Hello,

We fit out warehouses for drinks and building-supply firms. Their night shifts are short of drivers, so we want a driverless pallet stacker forklift that fetches a pallet, carries it and stacks it. We expect to take about 200 a year.

The pallets are open-bottomed, 1,000 x 1,200 mm, and are picked up from a 1,000 mm side. There the two openings run from 90 to 350 mm either side of the centre line and are 100 mm high. A loaded pallet weighs up to 1,500 kg, with its weight in the middle. The truck must set it down on a stack 1,300 mm high, and a full lift may take 15 s.

The aisles and doors allow 2,050 mm of length, 1,100 mm of width and 2,400 mm of height, forks up or down. The truck must turn within a radius of 1,600 mm and weigh no more than 900 kg empty. Loaded, it should travel at 1 m/s and manage slopes of 5 %. Floors are dry, indoors and not perfectly flat.

Count on 60 pallets a shift, 250 shifts a year, for ten years, and 8 hours of work between charges. Our charging stations press two brushes sideways against the truck, 335 mm above the floor and 90 mm apart, at 100 A and 24 V. They stand on the right as you look from the truck's body towards its forks.

People walk in the same aisles, so ISO 3691-4 applies. We don't want tracks in the floor. One person must be able to drive the truck by hand, and to recover it with a flat battery.

The builder is a vehicle and machinery firm with its own machining, sheet-metal, welding, printing and paint shops. It has regular suppliers of castings, forgings, mouldings, pressings, extrusions, hydraulics and electronics.

Regards

# The design

**Where 1,500 kg can stand on a 900 kg truck**

The load's centre lies 600 mm from the fork heel. A counterbalanced truck with its front wheels 100 mm behind the heel has 1,500 x 0.7 = 1,050 kg m to hold. With 900 kg, its centre of gravity would have to lie 1.17 m behind those wheels just to balance. Forks of 1,185 mm leave 865 mm for the whole body, so that layout is out.

Wheels must therefore stand under the load. Legs outside the pallet would need 1,000 mm between them plus about 100 mm each, and the limit is 1,100. The pallets have no bottom boards, so the legs can lie inside the forks and enter the pallet with them. The price is that this truck can't handle closed pallets.

Each fork is a channel, 180 wide and 60 high, that comes down over its leg. Lowered, its top is at 90 mm. The load rollers pivot 730 mm from the heel, 130 mm beyond the load's centre, so that centre always sits inside the wheelbase.

**Legs that fit inside a fork**

The legs are 100 x 50 bar in S355. If the rollers carried the whole 2,300 kg, each leg would take 11.3 kN, 785 mm from its root: 8.9 kN m / 41,700 mm3 = 213 MPa. The root is welded right through from a double bevel and ground flush underneath, where the pull is.

Each leg ends in two cheeks that hold a bogie with two 80 mm polyurethane rollers. That is 5.6 kN a roller at that limit, against 7.8 kN rated. The bogie tilts 5.5 degrees over joints in the floor. This lifts a roller by 5 mm where only 2 mm are free under the fork's plate, so each fork has a window there.

**Lifting 1.5 m under a 2.4 m door**

One fixed mast stage is enough: its top is at 2,090 mm and the forks reach 1,590. A telescopic mast would add rollers and play for height that we don't need. A cylinder that pushed the carriage directly would be over 3 m tall when extended. A ram of 750 mm stroke with two leaf chains over sheaves doubles the travel, and its crosshead stops at 1,910 mm. The cylinder stands still, so its hose never moves.

- Force: 2,827 mm2 x 15 MPa / 2 x 0.85 = 18.0 kN. Load and carriage (about 155 kg) need 16.2 kN.
- Speed: 9.8 l/min on that area, doubled, gives 115 mm/s.
- Barrel: its thinnest wall, 5 mm at the weld, sees 17.5 x 60 / 10 = 105 MPa at the relief pressure.
- Chains: 44.5 kN breaking load against 8.1 kN each.

The uprights are a rolled I-profile for 70 mm combined rollers. The load hangs 659 mm behind the chains and the rollers stand 445 mm apart, so each takes 14.7 x 659 / 445 / 2 = 10.9 kN, or about 11.3 with the forks' own weight. They are rated at 12.4. Each upright bends with 11.3 kN x 445 mm = 5.0 kN m, or 69 MPa.

**The fork heel**

Each fork brings 7.36 kN x 0.6 m = 4.4 kN m into a 40 mm carriage plate. The 8 mm channel alone would see about 296 MPa at its lower edges. Two stiffeners, 20 mm outside and 15 mm inside, bring that to about 112 MPa. They run 420 mm and stop before the leg cheeks begin. The heel's top seam is welded right through and its toes ground, because ten years mean 150,000 lifts.

**One driven wheel that keeps its grip**

The truck turns about its load rollers, so a single steered wheel at the other end suits it, with 90 degrees of lock each way. Two fixed driven wheels side by side would turn it about their own axle and drag the loaded rollers sideways.

Two castors carry the body. A rigid drive wheel between them would lose its grip in every hollow, so it hangs on two parallel links under a spring. The spring gives 112 N/mm x 35 mm = 3.9 kN, and with the drive's own weight the wheel presses with 4.9 kN. It may drop 15 mm and rise 7.

- Traction: 6.6 N m x 30 x 0.92 = 182 N m. A 5 % slope with 2 % rolling resistance takes 1.58 kN x 0.115 m = 182 N m, so the only reserve is the motor's peak of 16 N m.
- Steering: 45 N m x 5 x 0.9 = 202 N m through a ring gear. Turning the 75 mm tyre on the spot takes about 0.6 x 4,900 x 0.019 = 56 N m.
- Bearing: the drive hangs on a crossed roller slewing ring with 77 kN of static capacity.
- Brake: 14 N m on the motor's shaft gives 420 N m at the wheel. This is more than the tyre can pass on, so grip sets the stopping distance.

**Seeing, stopping and steering by hand**

A lidar on top finds the way without floor tracks. Two scanners at the front corners and a contact edge guard the housing end. The fork end has only photoelectric sensors and a camera, so anything over 0.3 m/s is allowed housing first only, with the forks low. Speed, steering angle and height each have a safety encoder. Two closed valves in series hold the load.

For driving by hand there is a short tiller on the deck, with an enable switch. With a flat battery the brake's lever latches open for towing, and a socket past all contactors charges the truck where it stands. A raised load would have to stay up until then, so the power unit has a hand valve past the two closed ones. Its spring-return button is pressed through a hole in the right side plate, 240 mm clear of the load. It has no coil that could open it by mistake, and its throttle of 4 l/min lets the full load down at 47 mm/s.

**Power and cables**

The battery holds 25.6 V x 280 Ah = 7.2 kWh and stands above the drive, which keeps the body short. Its eight cells, each 174 x 72 x 207 mm, stand in a row of 576 mm inside a case of 660 x 226 x 260. Two brass contacts on the right side meet the station's brushes. They stay dead until their contactor closes. The motor's cables hang in loops long enough for either lock. The carriage's two cables run in an energy chain beside the right lift chain.

**Making 200 a year**

At that number I avoid casting patterns and moulds. Chassis and carriage are two weldments, mostly of flat laser-cut plate and sawn bar, with the bores for pins finished after cutting. The forks and the battery shelf are bent. Covers are cut and bent sheet. The control box's ends are milled from ABS, because an antenna sits behind one of them. Motors, gearbox, power unit, castors, rollers, chains and all electronics but the light and signal boards are bought.

**Building it and reaching it later**

The chassis comes first, then bogies, castors and cylinder. The carriage is lowered into the mast from above, so the top stops are screwed on afterwards. The drive slides in from the front with its spring drawn up and is pinned to the links. Power unit, motor, brake, posts, controller plate and battery follow, then bumper, deck, control box and front cover. A bay in the battery shelf and a notch in the controller plate let the brake come out with only the front cover off.

**Check against the brief**

- Pallet openings: met, with 40 mm either side of each fork and 10 mm above it.
- 1,500 kg: not shown yet. The mast rollers have the least margin, 11.3 kN of 12.4 with the load at rest and against the heel. A pallet 65 mm off the heel uses it up. Braking and uneven sharing have to be worked out before release; if they take more, the truck needs larger rollers, or a taller mast with the rollers farther apart.
- Stack of 1,300 mm: met. The pallet's feet reach 1,490, less about 8 mm of estimated fork sag.
- Lift in 15 s: met, 13 s.
- Size: met, 1,830 x 972 x 2,160 mm at any fork height, where 2,050 x 1,100 x 2,400 are allowed.
- Mass: met, about 800 kg of 900.
- Turning radius: met, 1,440 mm of 1,600 at the bumper's corner. The tandem rollers scrub in tight turns.
- 1 m/s loaded: met on the level, housing first. It needs 2,490 rpm of the motor's 3,750, and 1.9 N m of its 6.6.
- 5 % slope: to be tested. It takes all of the rated torque, so a long slope depends on how warm the motor gets. The tyre needs a friction of 0.32, but 0.49 at full drop, where the wheel presses with only 3.2 kN. If the motor overheats or the tyre slips, a stronger motor or spring has to go in.
- 8 hours: to be tested. At an assumed average of 600 W the battery lasts 11.9 h when new. At 80 % of its capacity, the usual end of its life, it lasts 9.6 h, or 8 h at 717 W. That age calls for 600 W x 8 h / 0.8 / 25.6 V = 234 Ah; a battery of 200 Ah would last only 6.8 h.
- Ten years: to be tested. I estimate about 215,000 rated lifts at the heel's seams. The legs' roots and the stiffeners' ends still have to be worked out. With the load spread evenly, the bare channel at those ends takes 7.36 kN / 1,200 mm x (780 mm)2 / 2 = 1.87 kN m, or 125 MPa. That is more than at the heel, so the ends probably need a taper.
- Charging: the fit is met, with contacts 80 mm wide and 86 high, 335 mm above the floor, for brushes 90 mm apart. The voltage is open: eight such cells charge at up to 29.2 V, and whether your 24 V stations can be set to that has to be asked.
- Driving by hand: met, with the tiller, at up to 0.3 m/s.
- Recovery with a flat battery: met by charging on the spot, given a mobile charger, which isn't part of the truck. A raised load can be let down by hand before that, from full height in 1,500 / 47 = 32 s.
- ISO 3691-4: missed at the fork end, where the truck could run into someone. It needs a safety scanner there, and where that can see past forks and load has to be worked out. This scanner isn't in the model below, and it holds up the truck's release. The rest is to be tested, above all stopping distance, tipping with a raised load, and detection at the fork end once the scanner is fitted.

design.py (build123d, millimetres) builds the pieces and their assembly, and ends with product, the parts list, where each made piece names the folder of its shop programs. Its other words: bodies: what moves as one, the first standing still; joins: how the copies of a body hold; joints: a tree, each at 0 in the pose drawn; stops: copies that meet at the end of a range; loops: pins that close a linkage; couples: gears, screws, belts and cables; rolls: how it runs on the floor; springs: their two ends; cables: drawn only; order: each copy with the way it comes from, and how far; show: about six seconds of the product at work; along: threaded on before the wire is fixed; carries: the load of its use; yearly: how many are made in a year; spec: the ratings, loads, sizes and flows of such a product; drives: what moves each axis; tools: tool points with their payload; unit: two parts of one bought reducer or screw. Part 1 of 5:

FILE: design.py
"""Driverless fork-over pallet stacker, 1500 kg: x across, y from the bumper to the fork tips, z up."""
import math
from functools import cache

from build123d import *

# ---- Chassis
FRONT_Y, TIP_Y = -20, 1810
HALF, PLATE = 412, 10  # over the side plates; side plates and rear wall
INSIDE = HALF - PLATE
SILL_Z, DECK_Z, DECK_T, DECK_Y = 45, 1070, 5, 280
SIDE_Y, SILL_Y, WALL_Y, MAST_Y = 200, 228, 460, 470  # side plates' front edge, and that of their sill; rear wall; mast's front face
HAND_SLOT = (381, 415, 910, 1014)
BEAM_W, BEAM_H, BEAM_Z = 100, 60, 30
BEAM_TOP, BEAM_Y = BEAM_Z + BEAM_H, MAST_Y + BEAM_W / 2
LEG_W, LEG_H, LEG_END = 100, 50, 1200
LEG_BEVEL = 22  # double bevel at the cross beam: welded right through, and ground flush underneath
CHEEK_T, CHEEK_Y, CHEEK_END = 15, 1100, 1440  # they begin past the forks' stiffeners: the forks come down with 8 a side to spare
FOOT_BAR, FOOT_Y, FOOT_END, FOOT_SCREWS = 30, 112, 208, (135, 190)
RAIL, RAIL_Y, RAIL_END, RAIL_SCREWS = 20, 296, 382, (308, 368)  # under the deck
DECK_FOLD, DECK_FALL, WALL_TOP = 390, 18, 1048
SHELF_Z, SHELF_T, SHELF_Y, SHELF_LIP = 710, 6, 207, 70
SHELF_BAY = (115, 350, 30)  # half width, end and corner radius of the bay in which brake and motor rise off their shafts
SHELF_SLOT, SHELF_CABLE_D, SHELF_CABLE_AT = (-392, -366, 388, 444), 20, (-374, 285)  # ways for the signal cables and the battery's minus
TAB = (46, 50, 6)  # for the controller plate
WALL_PORT, WALL_CABLE_D, WALL_CABLE_AT = 36, 25, (-220, 215)
ISOLATOR_AT, ISOLATOR_HOLE = (300, 575), 40  # its handle stands out of the left side plate
SOCKET_AT, SOCKET_HOLE = (300, 270), 52  # for a charger's lead, in the left side plate

# ---- Bumper, skirt, corner scanners and front cover
BUMPER_Z, BUMPER_T, BUMPER_HALF, BUMPER_R, BUMPER_END, EDGE_T = 68, 15, 478, 62, 225, 8
BUMPER_Y, EDGE_LEAD_X = FRONT_Y + EDGE_T, 240
SKIRT_Y, SKIRT_T, SKIRT_TOP, SKIRT_CORNER, SKIRT_END = 33, 5, 311, 71, 172
GUARD_T, GUARD_H, GUARD_HALF, GUARD_OUT, GUARD_NOSE = 3, 54, 48, 94, 18
SCANNER_OUT, SCANNER_D, SCANNER_H, SCANNER_SCREWS = 56, 66, 108, ((-20, 0), (20, 0))
CAP_Z, CAP_T, CAP_LEG = 117, 4, 46  # over the bumper
CAP_SCREWS = ((-18, 84), (18, 84))
SCANNER_LEAD_Z, SCANNER_LEAD_D = 28, 16
COVER_T, COVER_R, COVER_Z, COVER_TOP = 1.5, 3, 313, 1022
COVER_LEAN, COVER_SLOPE, COVER_HALF, COVER_CORNER, COVER_END = 5.4, 13, 339, 69, 288
COVER_Y = SKIRT_Y + SKIRT_T - COVER_T / math.cos(math.radians(COVER_LEAN))
COVER_SCREWS = ((-209, 19), (209, 19))
COVER_TAB_T, COVER_TAB_W, COVER_TAB_LEG = 5, 40, 32
COVER_PIN, COVER_LUG_T, COVER_LUG_GAP = (255, 1035), 3, 5  # a screw in each side plate pins the top of the cover
COLLAR_R = 88

# ---- Mast: hot-rolled I profile 99 x 65 for 70.1 mm combined rollers
MAST_X, MAST_TOP, FLANGE_W, FLANGE_T, TRACK, WEB_T = 362, 2090, 65, 14, 71, 10
MAST_ROOT_R, MAST_TOE_R, MAST_ROLLER_D = 5, 3, 70.1
TRACK_Y = MAST_Y + FLANGE_T + TRACK / 2
MAST_END = MAST_Y + 2 * FLANGE_T + TRACK
TIE_Z, TIE_H, TIE_HALF = 1940, 120, 390
MAST_STOP, MAST_STOP_SCREWS, MAST_STOP_TAP = (30, 60, 15), ((0, 15), (0, 45)), 13  # behind each upright
STRAP_Z, STRAP_W, STRAP_T, STRAP_L, STRAP_TAIL, STRAP_SCREWS = 1802, 34, 3, 72, 15, ((0, -10), (0, 10))
TOP_SWITCH_X, TOP_SWITCH_EARLY = 382, 10  # it trips so far before the end of the stroke
LOWER_LIMIT_AT, LOWER_LIMIT_GAP, LOWER_LIMIT_BEHIND = (-312, 300), 4, 35  # through the rear wall: it sees the left roller plate's edge over the first 180 of the lift
TOP_SWITCH_REACH, TOP_SWITCH_BEHIND, FLAG, FLAG_X = 16, 35, (62, 50, 12), 357
MAST_STOP_Z = STRAP_Z + TOP_SWITCH_EARLY
POST, POST_WALL, POST_R, POST_X, POST_FOOT, POST_TOP = 50, 5, 8, 363, 780, 2025
POST_Y = WALL_Y - POST / 2
POST_SCREWS = (830, 1010, TIE_Z)
POST_HOLES = ((1575, 22), (1520, 14))
POST_CABLE_Z, POST_CABLE_D, GLAND_Z = 1760, 25, 1802

# ---- Carriage and forks
STROKE = 1500
FORK_X, FORK_W, FORK_H, FORK_T, FORK_R, FORK_TOP = 220, 180, 60, 8, 12, 90  # 620 over the forks: for open-bottom pallets 1000 x 1200
HEEL_Y, NOSE_Y = 625, 1672
HEEL_BEVEL = 7  # the fork's top is welded right through to the carriage plate, and the seam's toes are ground
WINDOW_W, WINDOW_L = 88, 163
NOSE_T, NOSE_ROOT, NOSE_TIP, NOSE_H = 5, 88, 65, 38
STIFFENER_L, STIFFENER_H, STIFFENER_T, INNER_STIFFENER_T = 420, FORK_H - FORK_T, 20, 15  # they fill the fork's bends, where the heel's pull goes into the plate
STIFFENER_EDGE, STIFFENER_LAND = FORK_R, 3  # the chamfer that clears the bend, and the root face of the end's seam
FORK_ROOM = FORK_W / 2 - FORK_T
CONDUIT_D, CONDUIT_WALL, CONDUIT_R, CONDUIT_JOG, CONDUIT_Z = 8, 1, 24, 30, 74  # a tube in each fork carries the tip sensor's lead
CONDUIT_Y, CONDUIT_JOG_Y, CONDUIT_END = 605, 1055, 1660
CARRIAGE_T, CARRIAGE_Z, CARRIAGE_TOP = 40, FORK_TOP - FORK_H, 610
CARRIAGE_Y = HEEL_Y - CARRIAGE_T
CARRIAGE_HALF, CARRIAGE_NECK, SHOULDER_Z, NECK_Z = 398, 330, 185, 330
ROLLER_PLATE_X, ROLLER_PLATE_T, MAST_ROLLER_Z, STUB_D = 302, 20, (127, 572), 30  # 11.3 kN on each roller at the rated load
ROLLER_PLATE_NOSE, ROLLER_PLATE_TOE, TOE_RELIEF = 35, 11, 16  # the toe runs down the carriage plate behind the fork's heel, out of a round relief
CHAIN_LUG_Z, CHAIN_LUG_W, LUG_T, TOP_LUG_Z = 190, 90, 20, 570
CARRIAGE_WINDOW = (40, 275, 290, 555)
PALLET_CAMERA_Z, HEEL_SENSOR = 140, (FORK_X, 120)
DRAW_WIRE_X = -220
NOSE_SENSOR_Y = 1774

# ---- Load rollers and castors
BOGIE_Y, BOGIE_Z, ROLLER_PITCH, ROLLER_D, ROLLER_W = 1355, 57, 104, 80, 70
ROCKER_T, ROCKER_R, SHIM_T, JOURNAL_D = 12, 19, 2, 16
PIN_D, BUSH_OD = 20, 23
TILT_PIN, TILT_PIN_D, TILT_HOLE = (25, -8), 8, 13  # a screw in each cheek limits the bogie's tilt
CASTOR_X, CASTOR_Y, CASTOR_H, CASTOR_D, CASTOR_W, CASTOR_TRAIL = 295, 285, 165, 125, 50, 38
CASTOR_HOLES = tuple((x, y) for x in (-52.5, 52.5) for y in (-40, 40))
CASTOR_DECK_T = 12

# ---- Lift cylinder and chains
RAM_Y, SHEAVE_X, SHEAVE_Z, CHAIN_R, CHAIN_D = 526, 92, 1091, 40, 12  # leaf chain BL446 to ISO 4347: pitch 12.7, plates 12 high, pins 24 long
BARREL_OD, BORE, ROD_D, GLAND_THREAD = 75, 60, 40, 64
BASE_D, BARREL_NECK, SEAM_V = 70, 12, 4  # base and barrel meet in a neck, so that the seam's bead passes the anchor plate
BASE_H, BASE_SPIGOT, PISTON_H, GLAND_H, PORT_Z = 45, 8, 50, 60, 22
PORT_D, PORT_PITCH, PORT_FACE = 16.662, 1.337, 32  # G3/8 to ISO 228
PISTON_Z = BEAM_TOP + BASE_H + BASE_SPIGOT
GLAND_FOOT = PISTON_Z + PISTON_H + STROKE / 2
BARREL_L = GLAND_FOOT + GLAND_H - BEAM_TOP - BASE_H
ROD_TOP, CROSSHEAD_Z, CROSSHEAD_TOP, AXLE_D, SHEAVE_W = 1065, 1035, 1160, 40, 35
CROSSHEAD_D, CROSSHEAD_FLATS, AXLE_COLLAR = 66, 68, (63, 18)  # collars to DIN 705
SHEAVE_BORE, ROD_TAP = AXLE_D + 4, 16
ROD_L = ROD_TOP - PISTON_Z - PISTON_H
ANCHOR_Z, ANCHOR_HEAD, ANCHOR_STUD, ANCHOR_PIN, ANCHOR_FLOOR = 900, 38, 70, 32, 25  # the head ends less than half a pitch past the pin, clear of the chain's next plates
ANCHOR_SLOT, ANCHOR_SLOTS, ANCHOR_PIN_D = 4.5, (-4.25, 4.25), 5.1  # comb to ISO 4347 for the two pairs of inner plates of BL446: the pin shears in four planes
ANCHOR_HORN = 22  # the anchor plate ends so far behind the cylinder's axis, 37 short of the carriage
ANCHOR_HALF, NUT_ROOM, NUT_WINDOW_Z = 150, 22, (820, 945)  # no seam and no wall stands in a spanner's way at the anchors' nuts
PUMP_X, PUMP_Y, PUMP_Z = 285, 365, 435
PUMP_MOUNTS = tuple((x, z) for x in (-88, 88) for z in (-50, 50))
TANK, TANK_H, FILLER_AT = (-65, 75, -130, 67), 185, (55, -108)  # 3.7 l of oil, of which the stroke takes 2.1
HAND_VALVE, HAND_VALVE_HOLE = (20, 0), 25  # pressed through the right side plate, it lets a raised load down without current

CARRIER_H, CARRIER_W, CARRIER_WAY, CARRIER_R = 15, 27, (20, 10), 48  # energy chain, 20 x 10 inside, 950 long
CARRIER_X, CARRIER_Y, CARRIER_LOOP_Z = (170, 170 + 2 * CARRIER_R), 518, 190  # it hangs in a loop beside the right lift chain
CARRIER_Z = (CARRIER_LOOP_Z + STROKE / 2 + 20, CARRIER_LOOP_Z + 25)  # its ends on the rear wall and on the carriage
CARRIER_END_L, CARRIER_FLOOR, CARRIER_SCREWS = 40, (CARRIER_H - CARRIER_WAY[1]) / 2, ((0, 9), (0, 25))
MAST_CABLE_D, MAST_CABLE_PITCH, MAST_CABLE_AT, LEAD_D = 6, 9, (210, 620), 4  # the carriage's two cables, and where they pass the rear wall; the sensors' leads
MAST_CABLE_X = (MAST_CABLE_AT[0] - MAST_CABLE_PITCH / 2, MAST_CABLE_AT[0] + MAST_CABLE_PITCH / 2)
CAMERA_CABLE_X, CAMERA_CABLE_Z, LEAD_X, LEAD_Z = 258, 152, FORK_X - FORK_ROOM + INNER_STIFFENER_T + CONDUIT_D / 2, 105
WALL_CLIPS = [(x, z + 14 * k, 180 - 180 * k) for z in (760, 960) for k, x in enumerate(MAST_CABLE_X)]  # x, z and the way of the clip's leg
CAMERA_CLIPS = [(CAMERA_CABLE_X, 200, 180), (200, CAMERA_CABLE_Z, -90), (120, CAMERA_CABLE_Z, -90)]
LEAD_CLIPS = [(LEAD_X, LEAD_Z, 0), *[(x, LEAD_Z, -90) for x in (-120, -45, 45, 115)]]

STEER_Y, WHEEL_D, WHEEL_W, WHEEL_PCD = 245, 230, 75, 80
CASE_Z, CASE_PCD, CASE_ANGLES, LAYSHAFT_X = 236, 176, (70, 110, 150, 210, 250, 290), 88
GEAR_Z, GEAR_W, MODULE, GEAR_TEETH, PINION_TEETH, BACKLASH = 265, 25, 3, 90, 18, 0.15
MESH = MODULE * (GEAR_TEETH + PINION_TEETH) / 2
PINION_ANGLE, ENCODER_ANGLE = -36, 216
SLEW_Z, SLEW_ID, SLEW_OD, SLEW_H, SLEW_PCI, SLEW_PCO = 293, 90, 210, 25, 112, 187
SEAT_Z, SEAT_T, SEAT_RECESS, SEAT_BORE = 315, 20, 3, 160
SEAT_TOP = SEAT_Z + SEAT_T
STOP_R, STOP_PIN_D = 119, 12
STEER_RANGE, STEER_SWITCH, STEER_STOP = 90, 94, 99  # a switch sees the pin 3 degrees before it stands under it
STOP_ANGLE = STEER_STOP + 2 * math.degrees(math.asin(STOP_PIN_D / 2 / STOP_R))
ADAPTER_H, MOTOR_PCD, MOTOR_H, BRAKE_PCD = 40, 172, 202, 112
MOTOR_TURN = 45  # its terminal box faces the clips of its cables
MOTOR_Z = SLEW_Z + SLEW_H + ADAPTER_H
LINK_Y, LINK_W, LINK_H, LINK_L, LINK_X, LINK_Z, LINK_LUG_T = 300, 120, 36, 170, -350, (372, 482), 15
LINK_GAP = LINK_W + 4  # between the lugs: the link, two bush flanges and play
DROP, RISE = 15, 7  # of the drive; the drop nut sets the first
SPRING_X, SPRING_Y, SPRING_WIRE, SPRING_OD, SPRING_FITTED, SPRING_FREE, SPRING_COILS = 120, 385, 12, 80, 150, 185, 6  # 112 N/mm: 4.9 kN on the wheel
CUP_T, CUP_H, GUIDE_L, GUIDE_HOLE = 6, 16, 275, 20  # the rod is long enough for its nut to draw the free spring up
BRACKET_Z = SEAT_TOP + SPRING_FITTED + 2 * CUP_T

# ---- Battery, controller plate and charging block
BATTERY, BATTERY_Y, BATTERY_EYE_X = (660, 226, 260), 340, 280  # it is hoisted out when the deck is off
BATTERY_SCREWS = tuple((x, y) for x in (-344, 344) for y in (-85, 40))
PANEL_T, PANEL_HALF, PANEL_Z, PANEL_TOP = 6, 385, 645, 970
PANEL_Y = SHELF_Y - PANEL_T
PANEL_BAY = (78, 706)  # half width and top of the notch through which the brake comes out
LIP_SCREWS, TAB_SCREWS = tuple((x, 658) for x in (-340, -220, 220, 340)), ((-372, 945), (372, 945))
PANEL_SCREWS = LIP_SCREWS + TAB_SCREWS
CHARGE_Y, CHARGE_Z, CHARGE_L, CHARGE_H, CHARGE_T, CONTACT_T, CHARGE_RIB = 307, 335, 168, 86, 44, 14, 8
CONTACT_BEVEL = 8  # leads the station's brushes on
CHARGE_TAP, CONTACT_BUSH_D, CONTACT_BUSH_L = 22, 28, 16  # the bushes carry the live studs through the side plate
CHARGE_STUDS, CHARGE_SCREWS = ((-52, 0), (52, 0)), ((-18, -22), (-18, 22), (18, -22), (18, 22))

# ---- Tiller, about the deck's top
TILLER_Y, DISC_D, DISC_T, TILLER_BARREL, TILLER_DEEP, SPINDLE_D = 315, 140, 12, 54, 45, 25
DISC_SCREWS = ((-45, 0), (45, 0), (-28, 42), (28, 42))
TURRET_SCREWS = tuple((x, y) for x in (-25, 25) for y in (-12, 12))
SWIVEL, SWIVEL_R, PITCH, PITCH_R = 40, 41, 60, 17
FRICTION_WASHER = (50, 71, 2)  # keeps the swivel where it is left
PIVOT_Y, PIVOT_Z, TILLER_RISE, TONGUE_W = -5, 58, 26.5, 30
TURRET_D, TURRET_TOP, TURRET_DOME, CLEVIS_Z, CLEVIS_END = 94, 102, 40, 24, 33
HEAD_ROWS = ((50, 62, -36, 28), (100, 88, -46, 36), (160, 102, -50, 42), (228, 100, -48, 44))  # along the arm: width, underside, top
HANDLE = ((30, 172, 10), (105, 178, 12), (215, 125, -8), (215, 50, -6), (15, 72, -12))  # across, along and above the arm
THUMB_X, THUMB_W, THUMB_AT = 70, 36, (212, 24)
DECK_STOP, DECK_KEY = (343, 324), (240, 324)

# ---- Control box, about the foot of its back
BOX_Y, BOX_Z, BOX_HALF, BOX_H, BOX_DEEP, BOX_T = WALL_Y - POST, 1595, 387, 433, 157, 2
BOX_COVER_T, BOX_COVER_R, BOX_COVER_H = 1.5, 85, 350
LID_DEEP, LID_DROP, LID_LIP = 170, 78, 96
END_T, END_SKIN = 20, 4
BOX_SCREW_X, BOX_COVER_SCREWS, BOX_FLOOR_SCREWS, LID_SCREWS = 373, (156, 281), (-200, 200), (40, 125)
BOX_POST_SCREWS = (36, 385)
END_SCREWS = ((-25, 130), (-25, 390), (-130, 130), (-130, 390))
STRIP_AT, STRIP_W, STRIP_L, STRIP_FLANGE = (-77, 239), 26, 256, 3
LIGHT_BOARD, LIGHT_SCREWS, LIGHT_SOCKET = (22, 200), (-92, 92), -78
BOX_STOP, BOX_BUTTON, BUTTON_HOLE, KEY_NOTCH = (-107, 68), (-53, 68), 22.3, (3.2, 13)  # 22 mm panel hole and its notch to IEC 60947-5-1
ANTENNA, ANTENNA_POCKET = (16, 60), 26  # the left end cap has a stop button too, and the antenna in place of the reset button
SCREEN_Z, BEZEL, GLASS, SCREEN_BODY = 218, (294, 198, 8), (240, 141), (250, 160, 38)
SCREEN_SCREWS = tuple((x, z) for x in (-136, 136) for z in (-88, 88))
HOOD_HALF, HOOD_T, HOOD_CHEEK = 150, 3, 8
HOOD_LINE = ((2, 433), (2, 500), (-160, 500), (-235, 472), (-235, 417), (-173, 355))
HOOD_SCREWS, CAMERA_AT, CAMERA_WINDOW, CAMERA_SCREWS = (-25, -140), 36, (86, 42), ((-52, 0), (52, 0))
LIDAR_Y, LIDAR_H, LIDAR_SCREWS = -96, 65, tuple((x, y) for x in (-30, 30) for y in (-30, 30))
IO_AT, IO_BOARD = (15, 300), (130, 90)
IO_SOCKETS = {"left light": (-38, -35), "sounder": (-12, -35), "right light": (14, -35), "supply": (42, -35), "CAN": (-35, 35), "safety": (35, 35)}
IO_HOLES = tuple((x, y) for x in (-60, 60) for y in (-40, 40))

# ---- Cased units: width, height, depth, screw size and holes
UNITS = {
    "Traction inverter": (200, 150, 70, 5, tuple((x, z) for x in (-108, 108) for z in (-60, 60))),
    "Steering drive": (100, 130, 50, 5, ((0, -73), (0, 73))),
    "Contactor": (50, 50, 60, 5, ((0, -34), (0, 34))),
    "Main fuse": (90, 36, 30, 5, ((-53, 0), (53, 0))),
    "Steering fuse": (50, 20, 22, 5, ((-32, 0), (32, 0))),
    "Battery isolator": (64, 60, 50, 5, ((0, -38), (0, 38))),
    "Charging socket": (70, 64, 45, 5, ((0, -40), (0, 40))),
    "Terminal block": (250, 36, 40, 5, ((-133, 0), (133, 0))),
    "Vehicle controller": (130, 100, 45, 5, ((-72, 0), (72, 0))),
    "Navigation computer": (190, 130, 60, 4, tuple((x, z) for x in (-102, 102) for z in (-50, 50))),
    "Safety controller": (110, 100, 70, 4, ((-62, 0), (62, 0))),
    "Network switch": (110, 70, 32, 4, ((-62, 0), (62, 0))),
    "DC converter": (110, 70, 36, 4, ((-62, 0), (62, 0))),
    "Junction box": (70, 50, 30, 4, ((-42, 0), (42, 0))),
    "Sounder": (44, 44, 26, 4, ((-29, 0), (29, 0))),
}
EAR_T = 3
ON_PANEL = {"Traction inverter": [(-73, 810)], "Steering drive": [(115, 790)], "Contactor": [(215, 790), (275, 790), (335, 790)], "Main fuse": [(250, 925)], "Terminal block": [(-50, 930)],
            "Steering fuse": [(210, 710)], "Vehicle controller": [(-280, 810)]}
PLUG_D, PLUG_H, PLUG_X, PLUG_ROWS = 14, 14, range(-100, 101, 20), (11, 29)  # keyed plugs on top of the terminal block
PHASE_STUDS, PHASE_D = ((-80, -50), (-50, -50), (-20, -50)), 9
P_CLIP_WALL, P_CLIP_LEG, P_CLIP_SCREW = 2.3, 1.8, {PHASE_D: 13, MAST_CABLE_D: 11.5, LEAD_D: 10.5}
P_CLIPS = [(ON_PANEL["Traction inverter"][0][0] + x, 674, 180) for x, _ in PHASE_STUDS]
ON_CARRIAGE = {"Junction box": [(185, 250)]}
IN_BOX = {"Navigation computer": [(-200, 310)], "Safety controller": [(215, 310)], "Network switch": [(-200, 110)], "DC converter": [(215, 110)], "Sounder": [(15, 90)]}

THREAD_PITCH = {3: 0.5, 4: 0.7, 5: 0.8, 6: 1.0, 8: 1.25, 10: 1.5, 12: 1.75, 16: 2.0, 20: 2.5}
CLEAR = {3: 3.4, 4: 4.5, 5: 5.5, 6: 6.6, 8: 9, 10: 11, 12: 13.5, 16: 17.5}
SINK = {5: 11.2, 10: 22.4}
CLINCH_HOLE, STANDOFF_HOLE = 5.4, {3: 4.2, 4: 7.1}
SIDES, TIGHT = (-1, 1), 0.02  # TIGHT: a hole is reamed so much under the dowel that is pressed in


# ---- Features
def sin(a):
    return math.sin(math.radians(a))


def cos(a):
    return math.cos(math.radians(a))


def tan(a):
    return math.tan(math.radians(a))


def polar(r, *angles):
    return [(r * cos(a), r * sin(a)) for a in angles]


def shifted(points, x, y):
    return [(x + u, y + v) for u, v in points]


def symmetric(half):
    """A whole outline from its right half."""
    return [*half, *[(-p[0], *p[1:]) for p in reversed(half) if p[0]]]


def rectangle(x0, x1, y0, y1, r=0):
    return [(x0, y0, r), (x1, y0, r), (x1, y1, r), (x0, y1, r)]


def outline(points, plane=Plane.XY):
    """A sketch through points (x, y) or (x, y, corner radius)."""
    with BuildSketch(plane) as sketch:
        Polygon(*[p[:2] for p in points], align=None)
        for x, y, r in (p for p in points if len(p) > 2 and p[2]):
            fillet(sketch.vertices().sort_by_distance((x, y, 0))[0], r)
    return sketch.sketch


def plate(points, z0, z1, plane=Plane.XY, mode=Mode.ADD):
    extrude(outline(points, plane.offset(z0)), amount=z1 - z0, dir=plane.z_dir, mode=mode)


def cutout(points, z0, z1, plane=Plane.XY):
    plate(points, z0, z1, plane, Mode.SUBTRACT)


def slot(a, b, width, plane=Plane.XY):
    with BuildSketch(plane) as sketch:
        SlotCenterPoint(((a[0] + b[0]) / 2, (a[1] + b[1]) / 2), b, width)
    return sketch.sketch


def block(x0, x1, y0, y1, z0, z1, mode=Mode.ADD):
    with Locations(((x0 + x1) / 2, (y0 + y1) / 2, (z0 + z1) / 2)):
        Box(abs(x1 - x0), abs(y1 - y0), abs(z1 - z0), mode=mode)


def boss(d, z0, z1, at=((0, 0),), plane=Plane.XY, mode=Mode.ADD):
    with Locations(*[plane.location * Pos(x, y, (z0 + z1) / 2) for x, y in at]):
        Cylinder(d / 2, abs(z1 - z0), mode=mode)


def hole(d, z0, z1, at=((0, 0),), plane=Plane.XY):
    boss(d, z0, z1, at, plane, Mode.SUBTRACT)


def drilled(d, depth, at, plane):
    """Blind holes down from the plane, with the drill's point."""
    hole(d, -depth, 0, at, plane)
    point = d / 2 / tan(59)
    with Locations(*[plane.location * Pos(x, y, -depth - point / 2) for x, y in at]):
        Cone(0, d / 2, point, mode=Mode.SUBTRACT)


def core(d):
    """The tap drill."""
    return {8: 6.8, 12: 10.2}.get(d, d - THREAD_PITCH[d])


def tapped(d, depth, at, plane):
    """Blind threads down from the plane, drilled three pitches deeper."""
    drilled(core(d), depth + 3 * THREAD_PITCH[d], at, plane)
    hole(d, -depth, 0, at, plane)


def countersunk(d, at, z):
    """For ISO 10642 heads in the underside at z."""
    deep = (SINK[d] - CLEAR[d]) / 2
    with Locations(*[(x, y, z + deep / 2) for x, y in at]):
        Cone(SINK[d] / 2, CLEAR[d] / 2, deep, mode=Mode.SUBTRACT)


def top(z):
    return Plane.XY.offset(z)


def underside(z):
    """Faces down; x is kept and y turned round."""
    return Plane((0, 0, z), (1, 0, 0), (0, 0, -1))


class Round(float):
    """A corner's radius, in place of a chamfer."""


def chamfered(profile):
    """The corners (radius, z) of a turned profile given as (diameter, z), (diameter, z, chamfer) or (diameter, z, Round(radius))."""
    corners, out = [Vector(p[0] / 2, p[1]) for p in profile], []
    for k, (p, corner) in enumerate(zip(profile, corners)):
        ends = (corners[k - 1], corners[(k + 1) % len(corners)])
        if len(p) == 2 or isinstance(p[2], Round):
            out.append((corner.X, corner.Y, *p[2:]))
        else:
            out += [tuple(corner + (end - corner).normalized() * p[2])[:2] for end in ends]
    return out


def turned(profile, plane=Plane.XY, mode=Mode.ADD):
    revolve(outline(chamfered(profile), Plane(plane.origin, plane.x_dir, -plane.y_dir)), Axis(plane.origin, plane.z_dir), mode=mode)


def ring(bore, d, z0, z1, edge=0):
    """The profile of a plain ring."""
    broken = (edge,) if edge else ()
    return [(bore, z0), (d, z0, *broken), (d, z1, *broken), (bore, z1)]


def folded(line, t, r):
    """The section of bent sheet: line is one face, the metal lies to its left, r is the inside radius (or a corner's third value)."""
    corners = [Vector(*p[:2]) for p in line]
    ways = [(b - a).normalized() for a, b in zip(corners, corners[1:])]
    near, far = [], []
    for k, p in enumerate(corners):
        before, after = ways[max(k - 1, 0)], ways[min(k, len(ways) - 1)]
        left = Vector(-before.Y - after.Y, before.X + after.X) / (1 + before.dot(after))
        turn, inside = before.cross(after).Z, line[k][2] if len(line[k]) > 2 else r
        radii = (0, 0) if abs(turn) < 1e-9 else (inside + t, inside) if turn > 0 else (inside, inside + t)
        near.append((p.X, p.Y, radii[0]))
        far.append((p.X + left.X * t, p.Y + left.Y * t, radii[1]))
    return near + far[::-1]


def flange(base, a, b, t, r, angle, points):
    """Folds a flange up from the edge a-b of the sheet that lies on base, outward being left of a-b. points is its outline, with x from a; gives its plane."""
    a, b, up = base.from_local_coords(a), base.from_local_coords(b), base.z_dir
    axis = Axis(a + up * (t + r), b - a)
    revolve(Face(Wire.make_polygon([a, b, b + up * t, a + up * t])), axis, angle)
    normal = up.rotate(Axis((0, 0, 0), b - a), angle)
    plane = Plane(axis.position - normal * (t + r), b - a, normal)
    plate(points, 0, t, plane)
    return plane


def involute(teeth, inside):
    """The outline of a spur gear with 20 degrees of pressure angle, a tooth on +x."""
    pitch = MODULE * teeth / 2
    base, root, tip = pitch * cos(20), pitch - 1.25 * MODULE, pitch + MODULE
    roll = lambda r: math.sqrt(max(r / base, 1) ** 2 - 1) - math.acos(min(base / r, 1))
    half = lambda r: math.degrees((math.pi * MODULE / 2 - BACKLASH) / 2 / pitch + roll(pitch) - roll(r))
    start = max(base, root)
    radii = [start + (tip - start) * k / 4 for k in range(5)]
    with BuildSketch() as sketch:
        with BuildLine():
            for middle in (360 * k / teeth for k in range(teeth)):
                for side in SIDES:
                    Spline(*[polar(r, middle + side * half(r))[0] for r in radii])
                    if start > root:
                        Line(*polar(root, middle + side * half(start)), *polar(start, middle + side * half(start)))
                ThreePointArc(*polar(tip, middle - half(tip), middle, middle + half(tip)))
                ThreePointArc(*polar(root, middle + half(start), middle + 180 / teeth, middle + 360 / teeth - half(start)))
        make_face()
        Circle(inside / 2, mode=Mode.SUBTRACT)
    return sketch.sketch


def at(x, y, z, way=(0, 0, 1), across=None):
    """A place whose z points along way, and whose x along across."""
    return Plane((x, y, z), across or ((0, 1, 0) if abs(way[0]) > 0.9 else (1, 0, 0)), way).location


UP, DOWN, AHEAD, BACK, RIGHT, LEFT = (0, 0, 1), (0, 0, -1), (0, -1, 0), (0, 1, 0), (1, 0, 0), (-1, 0, 0)


# ---- Chassis and mast, one weldment
def side_plate(charging):
    with BuildPart() as part:
        plate([(SKIRT_END, BUMPER_Z), (SILL_Y, BUMPER_Z), (SILL_Y, SILL_Z), (535, SILL_Z, 4), (535, BEAM_TOP, 4), (MAST_Y, BEAM_TOP), (MAST_Y, DECK_Z, 4),
               (258, DECK_Z, 60), (SIDE_Y, 1047, 15), (SIDE_Y, SKIRT_TOP, 20), (SKIRT_END, SKIRT_TOP)], 0, PLATE)
        cutout(rectangle(*HAND_SLOT, 5), 0, PLATE)
        hole(5, 0, PLATE, [COVER_PIN])
        if charging:
            hole(CONTACT_BUSH_D + 2, 0, PLATE, shifted(CHARGE_STUDS, CHARGE_Y, CHARGE_Z))
            hole(CLEAR[8], 0, PLATE, shifted(CHARGE_SCREWS, CHARGE_Y, CHARGE_Z))
            hole(HAND_VALVE_HOLE, 0, PLATE, shifted([HAND_VALVE], PUMP_Y, PUMP_Z))
        else:
            hole(ISOLATOR_HOLE, 0, PLATE, [ISOLATOR_AT])
            hole(SOCKET_HOLE, 0, PLATE, [SOCKET_AT])
            hole(5, 0, PLATE, unit_holes({"Battery isolator": [ISOLATOR_AT], "Charging socket": [SOCKET_AT]}))
    return part.part


def make_left_side_plate():
    return side_plate(False)


def make_right_side_plate():
    return side_plate(True)


WALL_CABLES = [WALL_CABLE_AT, MAST_CABLE_AT]


def clip_holes(clips, d):
    """For the screws of these clips on a cable of the diameter d."""
    return [p for x, z, leg in clips for p in shifted(polar(P_CLIP_SCREW[d], leg), x, z)]


def make_rear_wall():
    with BuildPart() as part:
        plate(rectangle(-INSIDE, INSIDE, SILL_Z, WALL_TOP), 0, PLATE)
        hole(WALL_PORT, 0, PLATE, [(0, BEAM_TOP + PORT_Z)])
        hole(WALL_CABLE_D, 0, PLATE, WALL_CABLES)
        for s in SIDES:
            cutout(rectangle(s * SHEAVE_X - NUT_ROOM, s * SHEAVE_X + NUT_ROOM, *NUT_WINDOW_Z, 12), 0, PLATE)
        hole(5, 0, PLATE, clip_holes(WALL_CLIPS, MAST_CABLE_D))
        hole(18, 0, PLATE, [LOWER_LIMIT_AT])  # M18 x 1
        hole(6, 0, PLATE, [(s * POST_X, z) for s in SIDES for z in POST_SCREWS[:2]])
        hole(10, 0, PLATE, shifted(PUMP_MOUNTS, PUMP_X, PUMP_Z))
    return part.part


DRAW_WIRE_HOLES, SENSOR_HOLES = ((-50, 0), (50, 0)), ((-18, 0), (8, 0))


def make_cross_beam():
    with BuildPart() as part:
        block(-INSIDE, INSIDE, -BEAM_W / 2, BEAM_W / 2, 0, BEAM_H)
        socket = [(0, RAM_Y - BEAM_Y)]
        hole(CLEAR[10], 0, BEAM_H, socket)
        drilled(24, 22, socket, top(BEAM_H))  # takes the cylinder's foot
        countersunk(10, socket, 0)
        tapped(6, 12, shifted(DRAW_WIRE_HOLES, DRAW_WIRE_X, 0), top(BEAM_H))
    return part.part


def bar(w, h, length):
    """A sawn length of flat, along z from 0."""
    with BuildPart() as part:
        block(-w / 2, w / 2, -h / 2, h / 2, 0, length)
    return part.part


LEG_L = LEG_END - MAST_Y - BEAM_W


def make_leg():
    with BuildPart() as part:
        add(bar(LEG_W, LEG_H, LEG_L))
        for s in SIDES:
            cutout([(s * LEG_H / 2, LEG_L - LEG_BEVEL), (s * LEG_H / 2, LEG_L), (s * (LEG_H / 2 - LEG_BEVEL), LEG_L)], -LEG_W / 2, LEG_W / 2, Plane.YZ)
    return part.part


def make_leg_cheek():
    with BuildPart() as part:
        plate([(CHEEK_Y - BOGIE_Y, 0), (CHEEK_END - BOGIE_Y, 0, 10), (CHEEK_END - BOGIE_Y, LEG_H, 10), (CHEEK_Y - BOGIE_Y, LEG_H)], -CHEEK_T / 2, CHEEK_T / 2)
        hole(PIN_D, -CHEEK_T / 2, CHEEK_T / 2, [(0, BOGIE_Z - BEAM_Z)])
        hole(TILT_PIN_D, -CHEEK_T / 2, CHEEK_T / 2, shifted([TILT_PIN], 0, BOGIE_Z - BEAM_Z))
    return part.part


UPRIGHT_BACK = TRACK / 2 + FLANGE_T
UPRIGHT_STOP_HOLES, UPRIGHT_STRAP_HOLES = shifted(MAST_STOP_SCREWS, 0, MAST_STOP_Z - BEAM_TOP), shifted(STRAP_SCREWS, UPRIGHT_BACK - FLANGE_T / 2, STRAP_Z - BEAM_TOP)
UPRIGHT_SWITCH = (TOP_SWITCH_X - MAST_X, STRAP_Z - BEAM_TOP)


def upright(switch):
    """Along z from its foot. The right one takes the top limit switch and its strap."""
    side = [(FLANGE_W / 2, UPRIGHT_BACK), (FLANGE_W / 2, TRACK / 2, MAST_TOE_R), (WEB_T / 2, TRACK / 2, MAST_ROOT_R)]
    with BuildPart() as part:
        plate(symmetric([(x, -y, *r) for x, y, *r in side] + side[::-1]), 0, MAST_TOP - BEAM_TOP)
        tapped(8, MAST_STOP_TAP, UPRIGHT_STOP_HOLES, Plane((0, UPRIGHT_BACK, 0), LEFT, BACK))
        if switch:
            hole(12, -UPRIGHT_BACK, -TRACK / 2, [UPRIGHT_SWITCH], Plane.XZ)  # M12 x 1
            tapped(4, 9, UPRIGHT_STRAP_HOLES, Plane.YZ.offset(FLANGE_W / 2))
    return part.part


def make_left_upright():
    return upright(False)


def make_right_upright():
    return upright(True)


def make_mast_stop():
    w, h, t = MAST_STOP
    with BuildPart() as part:
        block(-w / 2, w / 2, 0, h, 0, t)
        hole(CLEAR[8], 0, t, MAST_STOP_SCREWS)
    return part.part


def make_mast_tie():
    with BuildPart() as part:
        plate(rectangle(-TIE_HALF, TIE_HALF, -TIE_H / 2, TIE_H / 2, 6), 0, PLATE)
        hole(6, 0, PLATE, [(s * POST_X, 0) for s in SIDES])
    return part.part


def make_sensor_strap():
    """Shields the top limit switch in the upright's outer recess."""
    with BuildPart() as part:
        plate(rectangle(STRAP_TAIL - STRAP_L, STRAP_TAIL, -STRAP_W / 2, STRAP_W / 2, 2), 0, STRAP_T)
        hole(CLEAR[4], 0, STRAP_T, STRAP_SCREWS)
    return part.part


def make_anchor_plate():
    """Steadies the cylinder in a horseshoe, and holds the chains' fixed ends."""
    with BuildPart() as part:
        plate(symmetric([(ANCHOR_HALF, MAST_Y - RAM_Y), (ANCHOR_HALF, -12, 15), (58, -12, 8), (58, ANCHOR_HORN, 10)]), 0, LUG_T)
        hole(BARREL_OD + 1.5, 0, LUG_T)
        hole(CLEAR[16], 0, LUG_T, [(s * SHEAVE_X, -CHAIN_R) for s in SIDES])
    return part.part


def carrier_tab(reach):
    """Holds an end bracket of the energy chain so far from its welded edge."""
    with BuildPart() as part:
        plate([(-reach, 0), (20, 0, 6), (20, CARRIER_END_L, 6), (-reach, CARRIER_END_L)], -TAB[2], 0)
        hole(4, -TAB[2], 0, CARRIER_SCREWS)
    return part.part


def make_wall_tab():
    return carrier_tab(CARRIER_Y - MAST_Y)


def make_castor_deck():
    with BuildPart() as part:
        plate([(-80, -80, 25), (INSIDE - CASTOR_X, -80), (INSIDE - CASTOR_X, WALL_Y - CASTOR_Y), (-80, WALL_Y - CASTOR_Y)], -CASTOR_DECK_T / 2, CASTOR_DECK_T / 2)
        hole(10, -CASTOR_DECK_T / 2, CASTOR_DECK_T / 2, CASTOR_HOLES)
    return part.part


LINK_RISE = LINK_Z[1] - LINK_Z[0]


def make_link_lug():
    """A rib of the left side plate, from the castor deck to the shelf, which take the drive's thrust."""
    wall, foot, head, toe, snipe = -INSIDE - LINK_X, CASTOR_H + CASTOR_DECK_T - LINK_Z[0], SHELF_Z - SHELF_T - LINK_Z[0], 45, 10
    with BuildPart() as part:
        plate([(wall, foot + snipe), (wall + snipe, foot), (wall + toe, foot), (28, -28, 100), (28, LINK_RISE + 28, 100), (wall + toe, head), (wall + snipe, head), (wall, head - snipe)], 0, LINK_LUG_T)
        hole(PIN_D, 0, LINK_LUG_T, [(0, 0), (0, LINK_RISE)])
    return part.part


def make_spring_bracket():
    with BuildPart() as part:
        plate([(-50, -48, 30), (50, -48, 30), (50, WALL_Y - SPRING_Y), (-50, WALL_Y - SPRING_Y)], 0, LUG_T)
        hole(GUIDE_HOLE, 0, LUG_T)
    return part.part


def make_battery_shelf():
    with BuildPart() as part:
        plate(folded([(WALL_Y - SHELF_Y, 0), (0, 0), (0, -SHELF_LIP)], SHELF_T, 8), -INSIDE, INSIDE, Plane.YZ)
        hole(6, -SHELF_T, 0, shifted(BATTERY_SCREWS, 0, BATTERY_Y - SHELF_Y))
        x0, x1, y0, y1 = SHELF_SLOT
        cutout(rectangle(x0, x1, y0 - SHELF_Y, y1 - SHELF_Y, 4), -SHELF_T, 0)
        hole(SHELF_CABLE_D, -SHELF_T, 0, shifted([SHELF_CABLE_AT], 0, -SHELF_Y))
        half, end, r = SHELF_BAY
        cutout(rectangle(-half, half, -2 * r, end - SHELF_Y, r), -SHELF_LIP, 0)
        hole(6, -SHELF_T, 0, shifted(LIP_SCREWS, 0, -SHELF_Z), Plane.XZ)
        hole(8, -SHELF_T, 0, shifted(clip_holes(P_CLIPS, PHASE_D), 0, -SHELF_Z), Plane.XZ)  # clear of the tips of the clips' screws
    return part.part


def make_panel_tab():
    w, h, t = TAB
    edge = INSIDE - TAB_SCREWS[-1][0]
    with BuildPart() as part:
        plate([(edge - w, -h / 2, 8), (edge, -h / 2), (edge, h / 2), (edge - w, h / 2, 8)], -t / 2, t / 2)
        hole(6, -t / 2, t / 2)
    return part.part


def make_foot_bar():
    with BuildPart() as part:
        block(-FOOT_BAR / 2, FOOT_BAR / 2, 0, FOOT_END - FOOT_Y, 0, FOOT_BAR)
        hole(10, 0, FOOT_BAR, [(0, y - FOOT_Y) for y in FOOT_SCREWS])
    return part.part


def make_deck_rail():
    with BuildPart() as part:
        block(-RAIL / 2, RAIL / 2, 0, RAIL_END - RAIL_Y, -RAIL / 2, 0)
        hole(5, -RAIL / 2, 0, [(0, y - RAIL_Y) for y in RAIL_SCREWS])
    return part.part


def post(gland):
    with BuildPart() as part:
        plate(rectangle(-POST / 2, POST / 2, -POST / 2, POST / 2, POST_R), 0, POST_TOP - POST_FOOT)
        room = POST / 2 - POST_WALL
        cutout(rectangle(-room, room, -room, room, POST_R - POST_WALL), 0, POST_TOP - POST_FOOT)
        hole(CLEAR[6], -POST / 2, 0, [(0, z - POST_FOOT) for z in POST_SCREWS], Plane.XZ)
        hole(12.5, 0, POST / 2, [(0, z - POST_FOOT) for z in POST_SCREWS], Plane.XZ)  # for the key
        hole(5, 0, POST / 2, [(0, BOX_Z + z - POST_FOOT) for z in BOX_POST_SCREWS], Plane.XZ)
        for z, d in (*POST_HOLES, (POST_CABLE_Z, POST_CABLE_D)):
            hole(d, 0, POST / 2, [(0, z - POST_FOOT)], Plane.XZ)
        if gland:
            hole(12, 0, POST / 2, [(-5, GLAND_Z - POST_FOOT)], Plane.YZ)  # M12 x 1.5
    return part.part


def make_left_post():
    return post(False)


def make_right_post():
    return post(True)


DECK_SCREWS = [(s * (INSIDE - RAIL / 2), y) for s in SIDES for y in RAIL_SCREWS]


def make_deck():
    """Drawn from its top face down. Between the posts it falls to the rear wall."""
    half, notch, fall = INSIDE - 1, POST_X - POST / 2 - 1, (WALL_Y - 4 - DECK_FOLD) / cos(DECK_FALL)
    with BuildPart() as part:
        plate(symmetric([(half, DECK_Y, 2), (half, WALL_Y - POST - 1, 2), (notch + DECK_T, WALL_Y - POST - 1, 2), (notch + DECK_T, DECK_FOLD - 3), (notch, DECK_FOLD - 3), (notch, DECK_FOLD)]), 0, DECK_T)
        flange(Plane.XY, (-notch, DECK_FOLD), (notch, DECK_FOLD), DECK_T, DECK_T, DECK_FALL, rectangle(0, 2 * notch, 0, fall))
        hole(TILLER_BARREL + 0.4, 0, DECK_T, [(0, TILLER_Y)])
        hole(CLEAR[5], 0, DECK_T, shifted(DISC_SCREWS, 0, TILLER_Y))
        hole(BUTTON_HOLE, 0, DECK_T, [(-x, y) for x, y in (DECK_STOP, DECK_KEY)])
        cutout(shifted([(-KEY_NOTCH[0] / 2, 0), (KEY_NOTCH[0] / 2, 0), (KEY_NOTCH[0] / 2, KEY_NOTCH[1]), (-KEY_NOTCH[0] / 2, KEY_NOTCH[1])], -DECK_KEY[0], DECK_KEY[1]), 0, DECK_T)
        hole(CLEAR[5], 0, DECK_T, DECK_SCREWS)
    return part.part


def unit_holes(layout):
    return [p for name, spots in layout.items() for x, z in spots for p in shifted(UNITS[name][4], x, z)]


def make_controller_plate():
    with BuildPart() as part:
        plate(symmetric([(*PANEL_BAY, 6), (PANEL_BAY[0], PANEL_Z, 6), (PANEL_HALF, PANEL_Z, 10), (PANEL_HALF, PANEL_TOP, 10)]), 0, PANEL_T)
        hole(CLEAR[6], 0, PANEL_T, PANEL_SCREWS)
        hole(5, 0, PANEL_T, unit_holes(ON_PANEL) + clip_holes(P_CLIPS, PHASE_D))
    return part.part


# ---- Bumper and covers
def corner(s):
    """On the bumper at the middle of the skirt's bevel; y points out of it."""
    return Pos(s * (HALF - SKIRT_CORNER / 2), SKIRT_Y + SKIRT_CORNER / 2, 0) * Rot(0, 0, 180 + s * 45)


def bumper_line(out):
    return [(BUMPER_HALF + out, BUMPER_Y - out, BUMPER_R + out), (BUMPER_HALF + out, BUMPER_END)]


def make_bumper():
    with BuildPart() as part:
        plate(symmetric([bumper_line(0)[0], (BUMPER_HALF, BUMPER_END, 4), (392, BUMPER_END, 10), (355, 185, 20), (355, 150, 30), (285, 80, 30)]), -BUMPER_T, 0)
        hole(CLEAR[10], -BUMPER_T, 0, [(s * (INSIDE - FOOT_BAR / 2), y) for s in SIDES for y in FOOT_SCREWS])
        for s in SIDES:
            hole(CLEAR[5], -BUMPER_T, 0, shifted(SCANNER_SCREWS, 0, SCANNER_OUT), Plane(corner(s)))
        hole(10, -100, -BUMPER_Y, [(EDGE_LEAD_X, -BUMPER_T / 2)], Plane.XZ)  # for the contact edge's lead
    return part.part


def make_skirt():
    half = [(HALF - SKIRT_CORNER, SKIRT_Y), (HALF, SKIRT_Y + SKIRT_CORNER), (HALF, SKIRT_END - 0.5)]
    with BuildPart() as part:
        plate(folded([(-x, y) for x, y in reversed(half)] + half, SKIRT_T, 6), 0, SKIRT_TOP - BUMPER_Z)
        for s in SIDES:
            bevel = Plane(corner(s) * Plane.XZ.location)
            hole(CLEAR[4], -1, SKIRT_T + 1, CAP_SCREWS, bevel)
            hole(SCANNER_LEAD_D, -1, SKIRT_T + 1, [(0, SCANNER_LEAD_Z)], bevel)
    return part.part


GUARD_LINE = [(GUARD_HALF, 0), (GUARD_HALF, GUARD_OUT - GUARD_HALF + GUARD_NOSE), (GUARD_NOSE, GUARD_OUT)]


def make_scanner_guard():
    with BuildPart() as part:
        plate(folded(symmetric(GUARD_LINE), GUARD_T, 4), 0, GUARD_H)
    return part.part


def make_scanner_cap():
    """Drawn from its top face down."""
    bend, leg = 2 * CAP_T, 32
    with BuildPart() as part:
        plate(symmetric([(leg, bend), (leg, bend + 6), (GUARD_HALF, bend + 6, 3), *[(*p, 10) for p in GUARD_LINE[1:]]]), 0, CAP_T)
        back = flange(Plane.XY, (leg, bend), (-leg, bend), CAP_T, CAP_T, 90, [(0, 0), (2 * leg, 0), (2 * leg, CAP_LEG - bend, 5), (0, CAP_LEG - bend, 5)])
        hole(4, 0, CAP_T, [(leg + x, CAP_Z - z - bend) for x, z in CAP_SCREWS], back)
    return part.part


def make_cover_tab():
    leg = COVER_TAB_LEG
    with BuildPart() as part:
        plate(folded([(leg * sin(COVER_LEAN), leg * cos(COVER_LEAN)), (0, 0), (0, -leg)], COVER_TAB_T, COVER_TAB_T), -COVER_TAB_W / 2, COVER_TAB_W / 2, Plane.YZ)
        hole(5, -1, COVER_TAB_T + 1, [(0, COVER_SCREWS[0][1] - COVER_T * tan(COVER_LEAN))], Plane((0, 0, 0), (-1, 0, 0), (0, cos(COVER_LEAN), -sin(COVER_LEAN))))
    return part.part


COVER_PLACE = at(0, COVER_Y, COVER_Z, (0, cos(COVER_LEAN), -sin(COVER_LEAN)), LEFT)
COVER_BROW_Y = COVER_Y + (COVER_TOP - COVER_Z) * tan(COVER_LEAN)

def make_front_cover():
    """Drawn on its front face, y up its slope and z inward."""
    # The two corner seams under the top are welded and ground smooth; they are drawn as folded
    t, r, fall = COVER_T, COVER_R, COVER_LEAN + COVER_SLOPE
    high = (COVER_TOP - COVER_Z) / cos(COVER_LEAN)
    side_back, top_back = (r + t) * tan(22.5), (r + t) * tan((90 - fall) / 2)
    half, bevel, relief = COVER_HALF - side_back, COVER_CORNER / sin(45) - 2 * side_back, 4
    low = lambda deep: deep * tan(COVER_LEAN)  # the lower edge is level
    under = lambda deep: high + deep * tan(fall) - (t + 0.3) / cos(fall)  # just under the top
    rear = lambda y: (SIDE_Y - 1 - COVER_Y - y * sin(COVER_LEAN)) / cos(COVER_LEAN) - COVER_CORNER - side_back
    along = lambda y: (y - COVER_BROW_Y) / cos(COVER_SLOPE) - top_back
    root = high - top_back - relief
    with BuildPart() as part:
        plate([(0, 0), (half, 0), (half, root), (half - relief, root), (half - relief, high - top_back), (0, high - top_back)], 0, t)
        y0, y1 = low(COVER_CORNER), under(COVER_CORNER - side_back)
        face = flange(Plane.XY, (half, root), (half, 0), t, r, 45, [(0, 0), (root, 0), (root - y0, bevel), (root - y1, bevel), (root - under(4), 4)])
        y2, y3 = low(COVER_CORNER + rear(0)), under(COVER_CORNER + rear(high + 30))
        flange(face, (root - y1, bevel), (root - y0, bevel), t, r, 45, [(0, 0), (y1 - y0, 0), (y1 - y2, rear(y2), 21), (y1 - y3, rear(y3))])
        wide = COVER_HALF + COVER_CORNER
        flange(Plane.XY, (0, high - top_back), (half - relief, high - top_back), t, r, 90 - fall,
               [(0, 0), (half - relief, 0), (half - relief, 3), (COVER_HALF + 6, 3), (wide, COVER_CORNER / cos(fall) - top_back), (wide, along(SIDE_Y - 1)), (INSIDE - 1, along(SIDE_Y - 1)),
                (INSIDE - 1, along(COVER_END)), (36, along(COVER_END)), (36, along(DECK_Y + 3)), (0, along(DECK_Y + 3))])
        mirror(about=Plane.YZ)
        hole(CLEAR[5], 0, t, COVER_SCREWS)
    return part.part


def make_cover_lug():
    """Hangs under the cover's sloping top, about the screw that pins it."""
    y, z = COVER_PIN
    roof = lambda u: COVER_TOP + (y + u - COVER_BROW_Y) * tan(COVER_SLOPE) - COVER_T / cos(COVER_SLOPE) - z
    with BuildPart() as part:
        plate([(-18, -12, 8), (18, -12, 8), (18, roof(18)), (-18, roof(-18))], -COVER_LUG_T / 2, COVER_LUG_T / 2)
        extrude(slot((0, -1.5), (0, 1.5), CLEAR[5]), amount=COVER_LUG_T, both=True, mode=Mode.SUBTRACT)
    return part.part


def make_tiller_collar():
    """About the tiller's axis at the deck's top."""
    slope = Plane((0, COVER_BROW_Y - TILLER_Y, COVER_TOP - DECK_Z), (1, 0, 0), (0, -sin(COVER_SLOPE), cos(COVER_SLOPE)))
    with BuildPart() as part:
        turned([(0, -30), (2 * COLLAR_R + 12, -30), (2 * COLLAR_R - 4, -1), (0, -1)])
        fillet(part.edges().filter_by(GeomType.CIRCLE).sort_by(Axis.Z)[-1], 5)
        split(bisect_by=slope)
        split(bisect_by=Plane.XZ.offset(TILLER_Y - DECK_Y + 1))
    return part.part


def make_charging_block():
    with BuildPart() as part:
        block(-CHARGE_L / 2, CHARGE_L / 2, -CHARGE_H / 2, CHARGE_H / 2, 0, CHARGE_T)
        block(-CHARGE_RIB / 2, CHARGE_RIB / 2, CONTACT_BEVEL - CHARGE_H / 2, CHARGE_H / 2 - CONTACT_BEVEL, CHARGE_T, CHARGE_T + CONTACT_T - 2)  # parts the poles and keeps them square
        hole(CLEAR[8], 0, CHARGE_T, CHARGE_STUDS)
        tapped(8, CHARGE_TAP, CHARGE_SCREWS, underside(0))
    return part.part


CONTACT_IN, CONTACT_OUT = CHARGE_RIB / 2 + 0.2 - CHARGE_STUDS[1][0], CHARGE_L / 2 - CHARGE_STUDS[1][0]


def make_charging_contact():
    with BuildPart() as part:
        block(CONTACT_IN, CONTACT_OUT, -CHARGE_H / 2, CHARGE_H / 2, 0, CONTACT_T)
        chamfer(part.edges().group_by(Axis.Z)[-1].sort_by(Axis.X)[1:], CONTACT_BEVEL)
        hole(CLEAR[8], 0, CONTACT_T)
        hole(14, CONTACT_T - 9, CONTACT_T)
    return part.part


CONTACT_BUSH = ring(CLEAR[8], CONTACT_BUSH_D, 0, CONTACT_BUSH_L)


def make_contact_bush():
    return round_piece(CONTACT_BUSH)


# ---- Carriage and forks, one weldment
PALLET_CAMERA_HOLES, PALLET_SOCKET = ((-58, 0), (58, 0)), (40, 8)  # the socket faces right: its mouth, and its height over the plate


def make_carriage_plate():
    """The notches for the legs are flush with the forks' stiffeners."""
    inner, outer, roof = FORK_X - FORK_ROOM + INNER_STIFFENER_T, FORK_X + FORK_ROOM - STIFFENER_T, FORK_TOP - FORK_T
    with BuildPart() as part:
        plate(symmetric([(inner, CARRIAGE_Z), (inner, roof, 4), (outer, roof, 4), (outer, CARRIAGE_Z), (CARRIAGE_HALF, CARRIAGE_Z, 5),
                         (CARRIAGE_HALF, SHOULDER_Z, 15), (CARRIAGE_NECK, NECK_Z, 30), (CARRIAGE_NECK, CARRIAGE_TOP, 15)]), 0, CARRIAGE_T)
        for s in SIDES:
            cutout(rectangle(s * CARRIAGE_WINDOW[0], s * CARRIAGE_WINDOW[1], *CARRIAGE_WINDOW[2:], 30), 0, CARRIAGE_T)
        cutout(rectangle(-42, 42, PALLET_CAMERA_Z - 25, PALLET_CAMERA_Z + 25, 8), 0, CARRIAGE_T)
        tapped(5, 10, shifted(PALLET_CAMERA_HOLES, 0, PALLET_CAMERA_Z) + clip_holes(CAMERA_CLIPS, MAST_CABLE_D) + clip_holes(LEAD_CLIPS, LEAD_D), top(CARRIAGE_T))
        tapped(4, 10, unit_holes(ON_CARRIAGE), top(CARRIAGE_T))
        hole(18, 0, CARRIAGE_T, [HEEL_SENSOR])  # M18 x 1
    return part.part


def make_roller_plate():
    nose, back, foot = ROLLER_PLATE_NOSE, CARRIAGE_Y - TRACK_Y, CARRIAGE_Z + 5 - MAST_ROLLER_Z[0]
    toe, high = back - ROLLER_PLATE_TOE, MAST_ROLLER_Z[1] - MAST_ROLLER_Z[0] + nose
    with BuildPart() as part:
        plate([(-nose, -nose, 25), (toe, -nose), (toe, foot + 25), (back - 3, foot), (back, foot), (back, high), (-nose, high, 25)], -ROLLER_PLATE_T / 2, ROLLER_PLATE_T / 2)
        hole(2 * TOE_RELIEF, -ROLLER_PLATE_T / 2, ROLLER_PLATE_T / 2, [(toe - TOE_RELIEF, -nose)])
        hole(STUB_D, -ROLLER_PLATE_T / 2, ROLLER_PLATE_T / 2, [(0, z - MAST_ROLLER_Z[0]) for z in MAST_ROLLER_Z])
    return part.part


def make_chain_lug():
    """Welded round its two feet only."""
    back = CARRIAGE_Y - RAM_Y - CHAIN_R
    with BuildPart() as part:
        plate(symmetric([(CHAIN_LUG_W / 2, -26, 25), (CHAIN_LUG_W / 2, back), (NUT_ROOM + 3, back), (NUT_ROOM, back - 3)]), 0, LUG_T)
        hole(CLEAR[16], 0, LUG_T)
    return part.part


def make_top_lug():
    """Takes the draw wire's eye."""
    back = CARRIAGE_Y - BEAM_Y
    with BuildPart() as part:
        plate([(-20, -15, 12), (20, -15, 12), (20, back), (-20, back)], 0, TAB[2])
        hole(6, 0, TAB[2])
    return part.part


def make_carriage_tab():
    return carrier_tab(CARRIAGE_Y - CARRIER_Y)


def make_limit_flag():
    """Its top meets the mast stop at the end of the stroke; the right one passes 2 mm behind the top limit switch."""
    w, h, t = FLAG
    with BuildPart() as part:
        plate(rectangle(-w / 2, w / 2, -h, 0, 3), 0, t)
    return part.part


def make_fork():
    with BuildPart() as part:
        plate(folded(symmetric([(FORK_W / 2, -FORK_H), (FORK_W / 2, 0)]), FORK_T, FORK_R), HEEL_Y - NOSE_Y, 0, Plane.XZ)
        cutout(rectangle(-WINDOW_W / 2, WINDOW_W / 2, BOGIE_Y - HEEL_Y - WINDOW_L / 2, BOGIE_Y - HEEL_Y + WINDOW_L / 2, 6), -FORK_T, 0)
        cutout([(0, 0), (HEEL_BEVEL, 0), (0, -HEEL_BEVEL)], -FORK_W / 2, FORK_W / 2, Plane.YZ)
    return part.part


def stiffener(t):
    """Its face at z = 0 lies on the fork's side. Both ends are bevelled for the heel's seam, so that it suits either fork."""
    half, bevel = STIFFENER_L / 2, t - STIFFENER_LAND
    with BuildPart() as part:
        block(-half, half, 0, STIFFENER_H, 0, t)
        chamfer(part.edges().filter_by(Axis.Y).group_by(Axis.Z)[-1], bevel)
        cutout([(STIFFENER_H - STIFFENER_EDGE, 0), (STIFFENER_H, 0), (STIFFENER_H, STIFFENER_EDGE)], -half, half, Plane.YZ)
    return part.part


def make_fork_stiffener():
    return stiffener(STIFFENER_T)


def make_inner_stiffener():
    return stiffener(INNER_STIFFENER_T)


# The conduit lies on the inner stiffener, and past it steps aside into the fork's bend
CONDUIT_STEP = INNER_STIFFENER_T + CONDUIT_D / 2 - FORK_R + math.sqrt((FORK_R - CONDUIT_D / 2) ** 2 - (CONDUIT_Z - FORK_TOP + FORK_T + FORK_R) ** 2)
CONDUIT_KNEE = CONDUIT_JOG_Y - CONDUIT_Y + CONDUIT_R * tan(CONDUIT_JOG / 2)
CONDUIT_LINE = [(0, 0), (0, CONDUIT_KNEE), (CONDUIT_STEP, CONDUIT_KNEE + CONDUIT_STEP / tan(CONDUIT_JOG)), (CONDUIT_STEP, CONDUIT_END - CONDUIT_Y)]


def make_fork_conduit():
    with BuildPart() as part:
        with BuildLine() as path:
            FilletPolyline(*CONDUIT_LINE, radius=CONDUIT_R)
        with BuildSketch(Plane.XZ):
            Circle(CONDUIT_D / 2)
            Circle(CONDUIT_D / 2 - CONDUIT_WALL, mode=Mode.SUBTRACT)
        sweep(path=path.line)
    return part.part
